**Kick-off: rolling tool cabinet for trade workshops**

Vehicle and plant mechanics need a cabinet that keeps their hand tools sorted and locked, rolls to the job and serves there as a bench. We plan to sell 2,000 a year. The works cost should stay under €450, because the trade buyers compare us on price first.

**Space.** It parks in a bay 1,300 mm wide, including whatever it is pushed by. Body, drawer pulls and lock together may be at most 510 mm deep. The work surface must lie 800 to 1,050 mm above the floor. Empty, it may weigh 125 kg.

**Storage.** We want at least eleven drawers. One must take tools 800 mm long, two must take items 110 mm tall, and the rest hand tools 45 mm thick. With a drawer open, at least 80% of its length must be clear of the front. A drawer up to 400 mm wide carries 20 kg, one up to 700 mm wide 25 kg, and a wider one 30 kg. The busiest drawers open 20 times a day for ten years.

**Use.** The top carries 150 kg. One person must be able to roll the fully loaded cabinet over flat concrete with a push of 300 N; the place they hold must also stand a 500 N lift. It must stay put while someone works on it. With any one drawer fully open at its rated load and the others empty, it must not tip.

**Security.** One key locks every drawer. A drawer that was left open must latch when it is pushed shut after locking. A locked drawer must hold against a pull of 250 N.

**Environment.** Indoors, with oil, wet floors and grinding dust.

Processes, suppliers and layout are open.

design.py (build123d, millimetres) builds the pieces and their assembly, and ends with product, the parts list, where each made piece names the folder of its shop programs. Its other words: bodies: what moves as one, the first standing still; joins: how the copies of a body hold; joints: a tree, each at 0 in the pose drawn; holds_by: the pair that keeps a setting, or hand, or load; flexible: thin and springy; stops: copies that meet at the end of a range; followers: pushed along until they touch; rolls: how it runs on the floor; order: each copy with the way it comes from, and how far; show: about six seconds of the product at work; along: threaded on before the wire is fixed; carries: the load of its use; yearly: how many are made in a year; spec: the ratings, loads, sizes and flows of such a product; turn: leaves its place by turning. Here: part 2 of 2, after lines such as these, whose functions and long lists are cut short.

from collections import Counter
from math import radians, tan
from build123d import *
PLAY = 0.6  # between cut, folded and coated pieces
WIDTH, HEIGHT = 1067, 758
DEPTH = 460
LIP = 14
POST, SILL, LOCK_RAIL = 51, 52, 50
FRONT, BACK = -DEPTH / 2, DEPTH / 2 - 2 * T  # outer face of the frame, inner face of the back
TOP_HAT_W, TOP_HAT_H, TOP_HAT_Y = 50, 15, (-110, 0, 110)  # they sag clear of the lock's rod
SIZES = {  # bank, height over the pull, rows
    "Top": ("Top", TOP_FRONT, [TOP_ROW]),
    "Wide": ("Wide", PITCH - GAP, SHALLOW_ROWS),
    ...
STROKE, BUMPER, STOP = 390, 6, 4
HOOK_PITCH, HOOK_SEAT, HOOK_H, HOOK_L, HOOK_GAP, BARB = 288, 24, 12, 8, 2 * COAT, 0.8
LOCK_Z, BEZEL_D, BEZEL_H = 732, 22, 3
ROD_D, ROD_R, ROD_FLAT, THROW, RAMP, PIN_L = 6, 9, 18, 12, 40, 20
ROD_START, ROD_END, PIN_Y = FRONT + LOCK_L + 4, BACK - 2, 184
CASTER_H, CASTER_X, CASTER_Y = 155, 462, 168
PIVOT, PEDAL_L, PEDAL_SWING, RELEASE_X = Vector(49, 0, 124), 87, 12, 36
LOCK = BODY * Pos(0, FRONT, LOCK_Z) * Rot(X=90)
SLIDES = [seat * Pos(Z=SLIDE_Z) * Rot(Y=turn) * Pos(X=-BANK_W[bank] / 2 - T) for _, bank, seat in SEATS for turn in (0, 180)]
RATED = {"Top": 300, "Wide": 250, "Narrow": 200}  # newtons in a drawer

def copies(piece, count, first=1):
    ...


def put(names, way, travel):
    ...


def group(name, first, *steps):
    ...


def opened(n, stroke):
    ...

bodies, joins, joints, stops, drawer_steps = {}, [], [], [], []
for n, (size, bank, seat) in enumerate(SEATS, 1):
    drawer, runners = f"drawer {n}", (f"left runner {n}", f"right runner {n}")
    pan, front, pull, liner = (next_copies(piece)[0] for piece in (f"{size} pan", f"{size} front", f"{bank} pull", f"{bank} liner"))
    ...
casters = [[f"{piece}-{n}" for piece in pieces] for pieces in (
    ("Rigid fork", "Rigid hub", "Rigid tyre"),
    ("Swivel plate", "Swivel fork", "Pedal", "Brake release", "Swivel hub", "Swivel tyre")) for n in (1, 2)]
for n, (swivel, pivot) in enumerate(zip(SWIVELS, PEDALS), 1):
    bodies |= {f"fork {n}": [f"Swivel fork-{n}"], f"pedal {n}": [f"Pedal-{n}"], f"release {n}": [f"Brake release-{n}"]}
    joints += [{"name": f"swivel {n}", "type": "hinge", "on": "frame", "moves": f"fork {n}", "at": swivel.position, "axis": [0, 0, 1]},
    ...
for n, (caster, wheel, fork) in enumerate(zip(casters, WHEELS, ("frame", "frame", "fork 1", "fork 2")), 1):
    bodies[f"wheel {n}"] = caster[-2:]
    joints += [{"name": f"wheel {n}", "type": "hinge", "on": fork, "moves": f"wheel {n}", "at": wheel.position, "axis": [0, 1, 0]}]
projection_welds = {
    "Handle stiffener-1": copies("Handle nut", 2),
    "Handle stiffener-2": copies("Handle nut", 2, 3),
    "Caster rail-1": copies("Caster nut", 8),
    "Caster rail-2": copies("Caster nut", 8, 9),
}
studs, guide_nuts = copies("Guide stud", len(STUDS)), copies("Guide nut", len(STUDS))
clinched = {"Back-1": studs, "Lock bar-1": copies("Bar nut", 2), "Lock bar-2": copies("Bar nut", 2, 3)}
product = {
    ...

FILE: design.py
    "joints": [
        {"name": "lock", "type": "hinge", "on": "frame", "moves": "crank", "at": LOCK.position, "axis": [0, 1, 0], "range": [0, 90],
         "holds_by": ["Lock body-1", "Lock core-1"]},
        {"name": "bars", "type": "slide", "on": "frame", "moves": "bars", "at": [0, PIN_Y, CASTER_H + LOCK_Z + THROW], "axis": [0, 0, -1], "range": [0, THROW]},
        *joints],

    "followers": [{"joint": "bars", "between": ["Cross bar-1", "Crank rod-1"], "toward": 1}],  # by their weight
    "stops": [{"joint": "bars", "at": THROW, "between": ["Cross bar-1", "Lock guide-1"]}, *stops],
    "rolls": {"along": [1, 0, 0], "wheels": [[f"wheel {n}", caster[-1]] for n, caster in enumerate(casters, 1)]},
    "order": [
        {"put": ["Bottom-1"]},
        *[step for n, hand in ((1, -1), (2, 1)) for step in (
            group(f"caster rail {n}", f"Caster rail-{n}", put(projection_welds[f"Caster rail-{n}"], [0, 0, 1], 60)),
            put([f"@caster rail {n}"], [hand, 0, 0], 160))],
        group("back", "Back-1", put(studs, [0, 1, 0], 20), put(["Back stiffener-1"], [0, -1, 0], 40)),
        put(["@back"], [0, 1, 0], 60),
        put(["Left side-1"], [0, 0, 1], 800),
        *[group(f"stiffener {n}", f"Handle stiffener-{n}", put(projection_welds[f"Handle stiffener-{n}"], [-1, 0, 0], 40)) for n in (1, 2)],
        group("right side", "Right side-1", *[put([f"@stiffener {n}"], [-1, 0, 0], 60) for n in (1, 2)]),
        put(["@right side"], [0, 0, 1], 800),
        put(copies("Inner wall", 2), [0, 0, 1], HEIGHT),  # once the sides are spot welded to bottom and back, and the base's corners are closed
        group("divider", "Centre post-1", put(["Divider-1"], [0, 1, 0], 40), put(["Divider-2"], [0, 1, 0], 40)),
        put(["@divider"], [0, 0, 1], HEIGHT),
        put(["Cross rail-1"], [0, -1, 0], 40),
        group("top", "Top-1", put(copies("Top stiffener", len(TOP_HAT_Y)), [0, 0, -1], 60)),
        put(["@top"], [0, 0, 1], 80),  # the body is now powder coated, with its threads masked
        *[put(caster, [0, 0, -1], 40) for caster in casters],
        put(copies("Caster washer", 16), [0, 0, -1], 10),
        put(copies("Caster bolt", 16), [0, 0, -1], 20),
        *[step for n in (1, 2) for step in (  # each bar, lying in its guide, is passed through the open front and swung up onto the studs
            group(f"bar {n}", f"Lock bar-{n}", put(clinched[f"Lock bar-{n}"], [0, 1, 0], 30), put([f"Lock guide-{n}"], [0, -1, 0], 40)),
            {"put": [f"@bar {n}"], "turn": {"at": [0, BACK, CASTER_H + SILL], "axis": [1, 0, 0], "angle": 45}, "path": [[0, -DEPTH - 40, 0]]})],
        put(guide_nuts, [0, -1, 0], 20),
        {"put": ["Cross bar-1"], "path": [[0, -15, 0], [0, 0, -70], [0, -DEPTH, 0]]},
        {"put": copies("Bar screw", 4), "path": [[0, -15, 0], [0, 0, -50], [0, -DEPTH, 0]]},
        {"put": ["Crank rod-1"], "turn": {"at": LOCK.position, "axis": [0, 1, 0], "angle": 90}, "path": [[0, -80, 0], [-THROW / 2, 0, 0], [0, -DEPTH, 0]]},
        put(["Lock body-1", "Lock core-1"], [0, -1, 0], 50),
        {"put": ["Lock clip-1"], "path": [[30, 0, 0], [0, 25, 0], [0, 0, -60], [0, -100, 0]]},
        *[{"put": [f"Outer rail-{n}", f"Middle rail-{n}"], "path": [[0, -HOOK_L - PLAY, 0], [20 if n % 2 else -20, 0, 0], [0, -DEPTH, 0]]}
          for n in range(1, len(SLIDES) + 1)],
        *drawer_steps,
        group("handle", "Handle-1", put(copies("Handle plate", 2), [-1, 0, 0], 20)),
        put(["@handle"], [1, 0, 0], 30),
        put(copies("Handle washer", 4), [1, 0, 0], 10),
        put(copies("Handle screw", 4), [1, 0, 0], 20),
        put(["Mat-1"], [0, 0, 1], 30),
    ],
    "show": [
        {"move": opened(1, STROKE), "seconds": 1},
        {"move": opened(1, 0), "seconds": 0.8},
        {"move": opened(7, STROKE), "seconds": 0.8},
        {"move": opened(7, 0) | opened(9, STROKE), "seconds": 0.8},
        {"move": opened(9, 0), "seconds": 0.7},
        {"move": {"lock": 90}, "seconds": 0.5},
        {"move": {"roll": -300}, "seconds": 1.2},
        {"move": {"brake 1": PEDAL_SWING, "brake 2": PEDAL_SWING}, "seconds": 0.4},
    ],
    # There is no interlock: the cabinet is loaded from the bottom up, and one drawer is opened at a time.
    # With the others empty and the swivels turned back, two loaded drawers that are both out tip it
    "carries": [{"on": ["Top-1"], "newtons": 1500}, *[{"on": [f"{size} pan-1"], "newtons": RATED[bank]} for size, (bank, _, _) in SIZES.items()]],
    "spec": {"size": [None, DEPTH, CASTER_H + HEIGHT + LIP], "grams": 110000,
             "work": [{"drive": "lock", "by": "finger", "out": "bars", "travel": THROW}],
             "loads": [{"on": "Handle-1", "newtons": 300, "way": [-1, 0, 0]}, {"on": "Handle-1", "newtons": 500, "way": [0, 0, 1]}]},
}
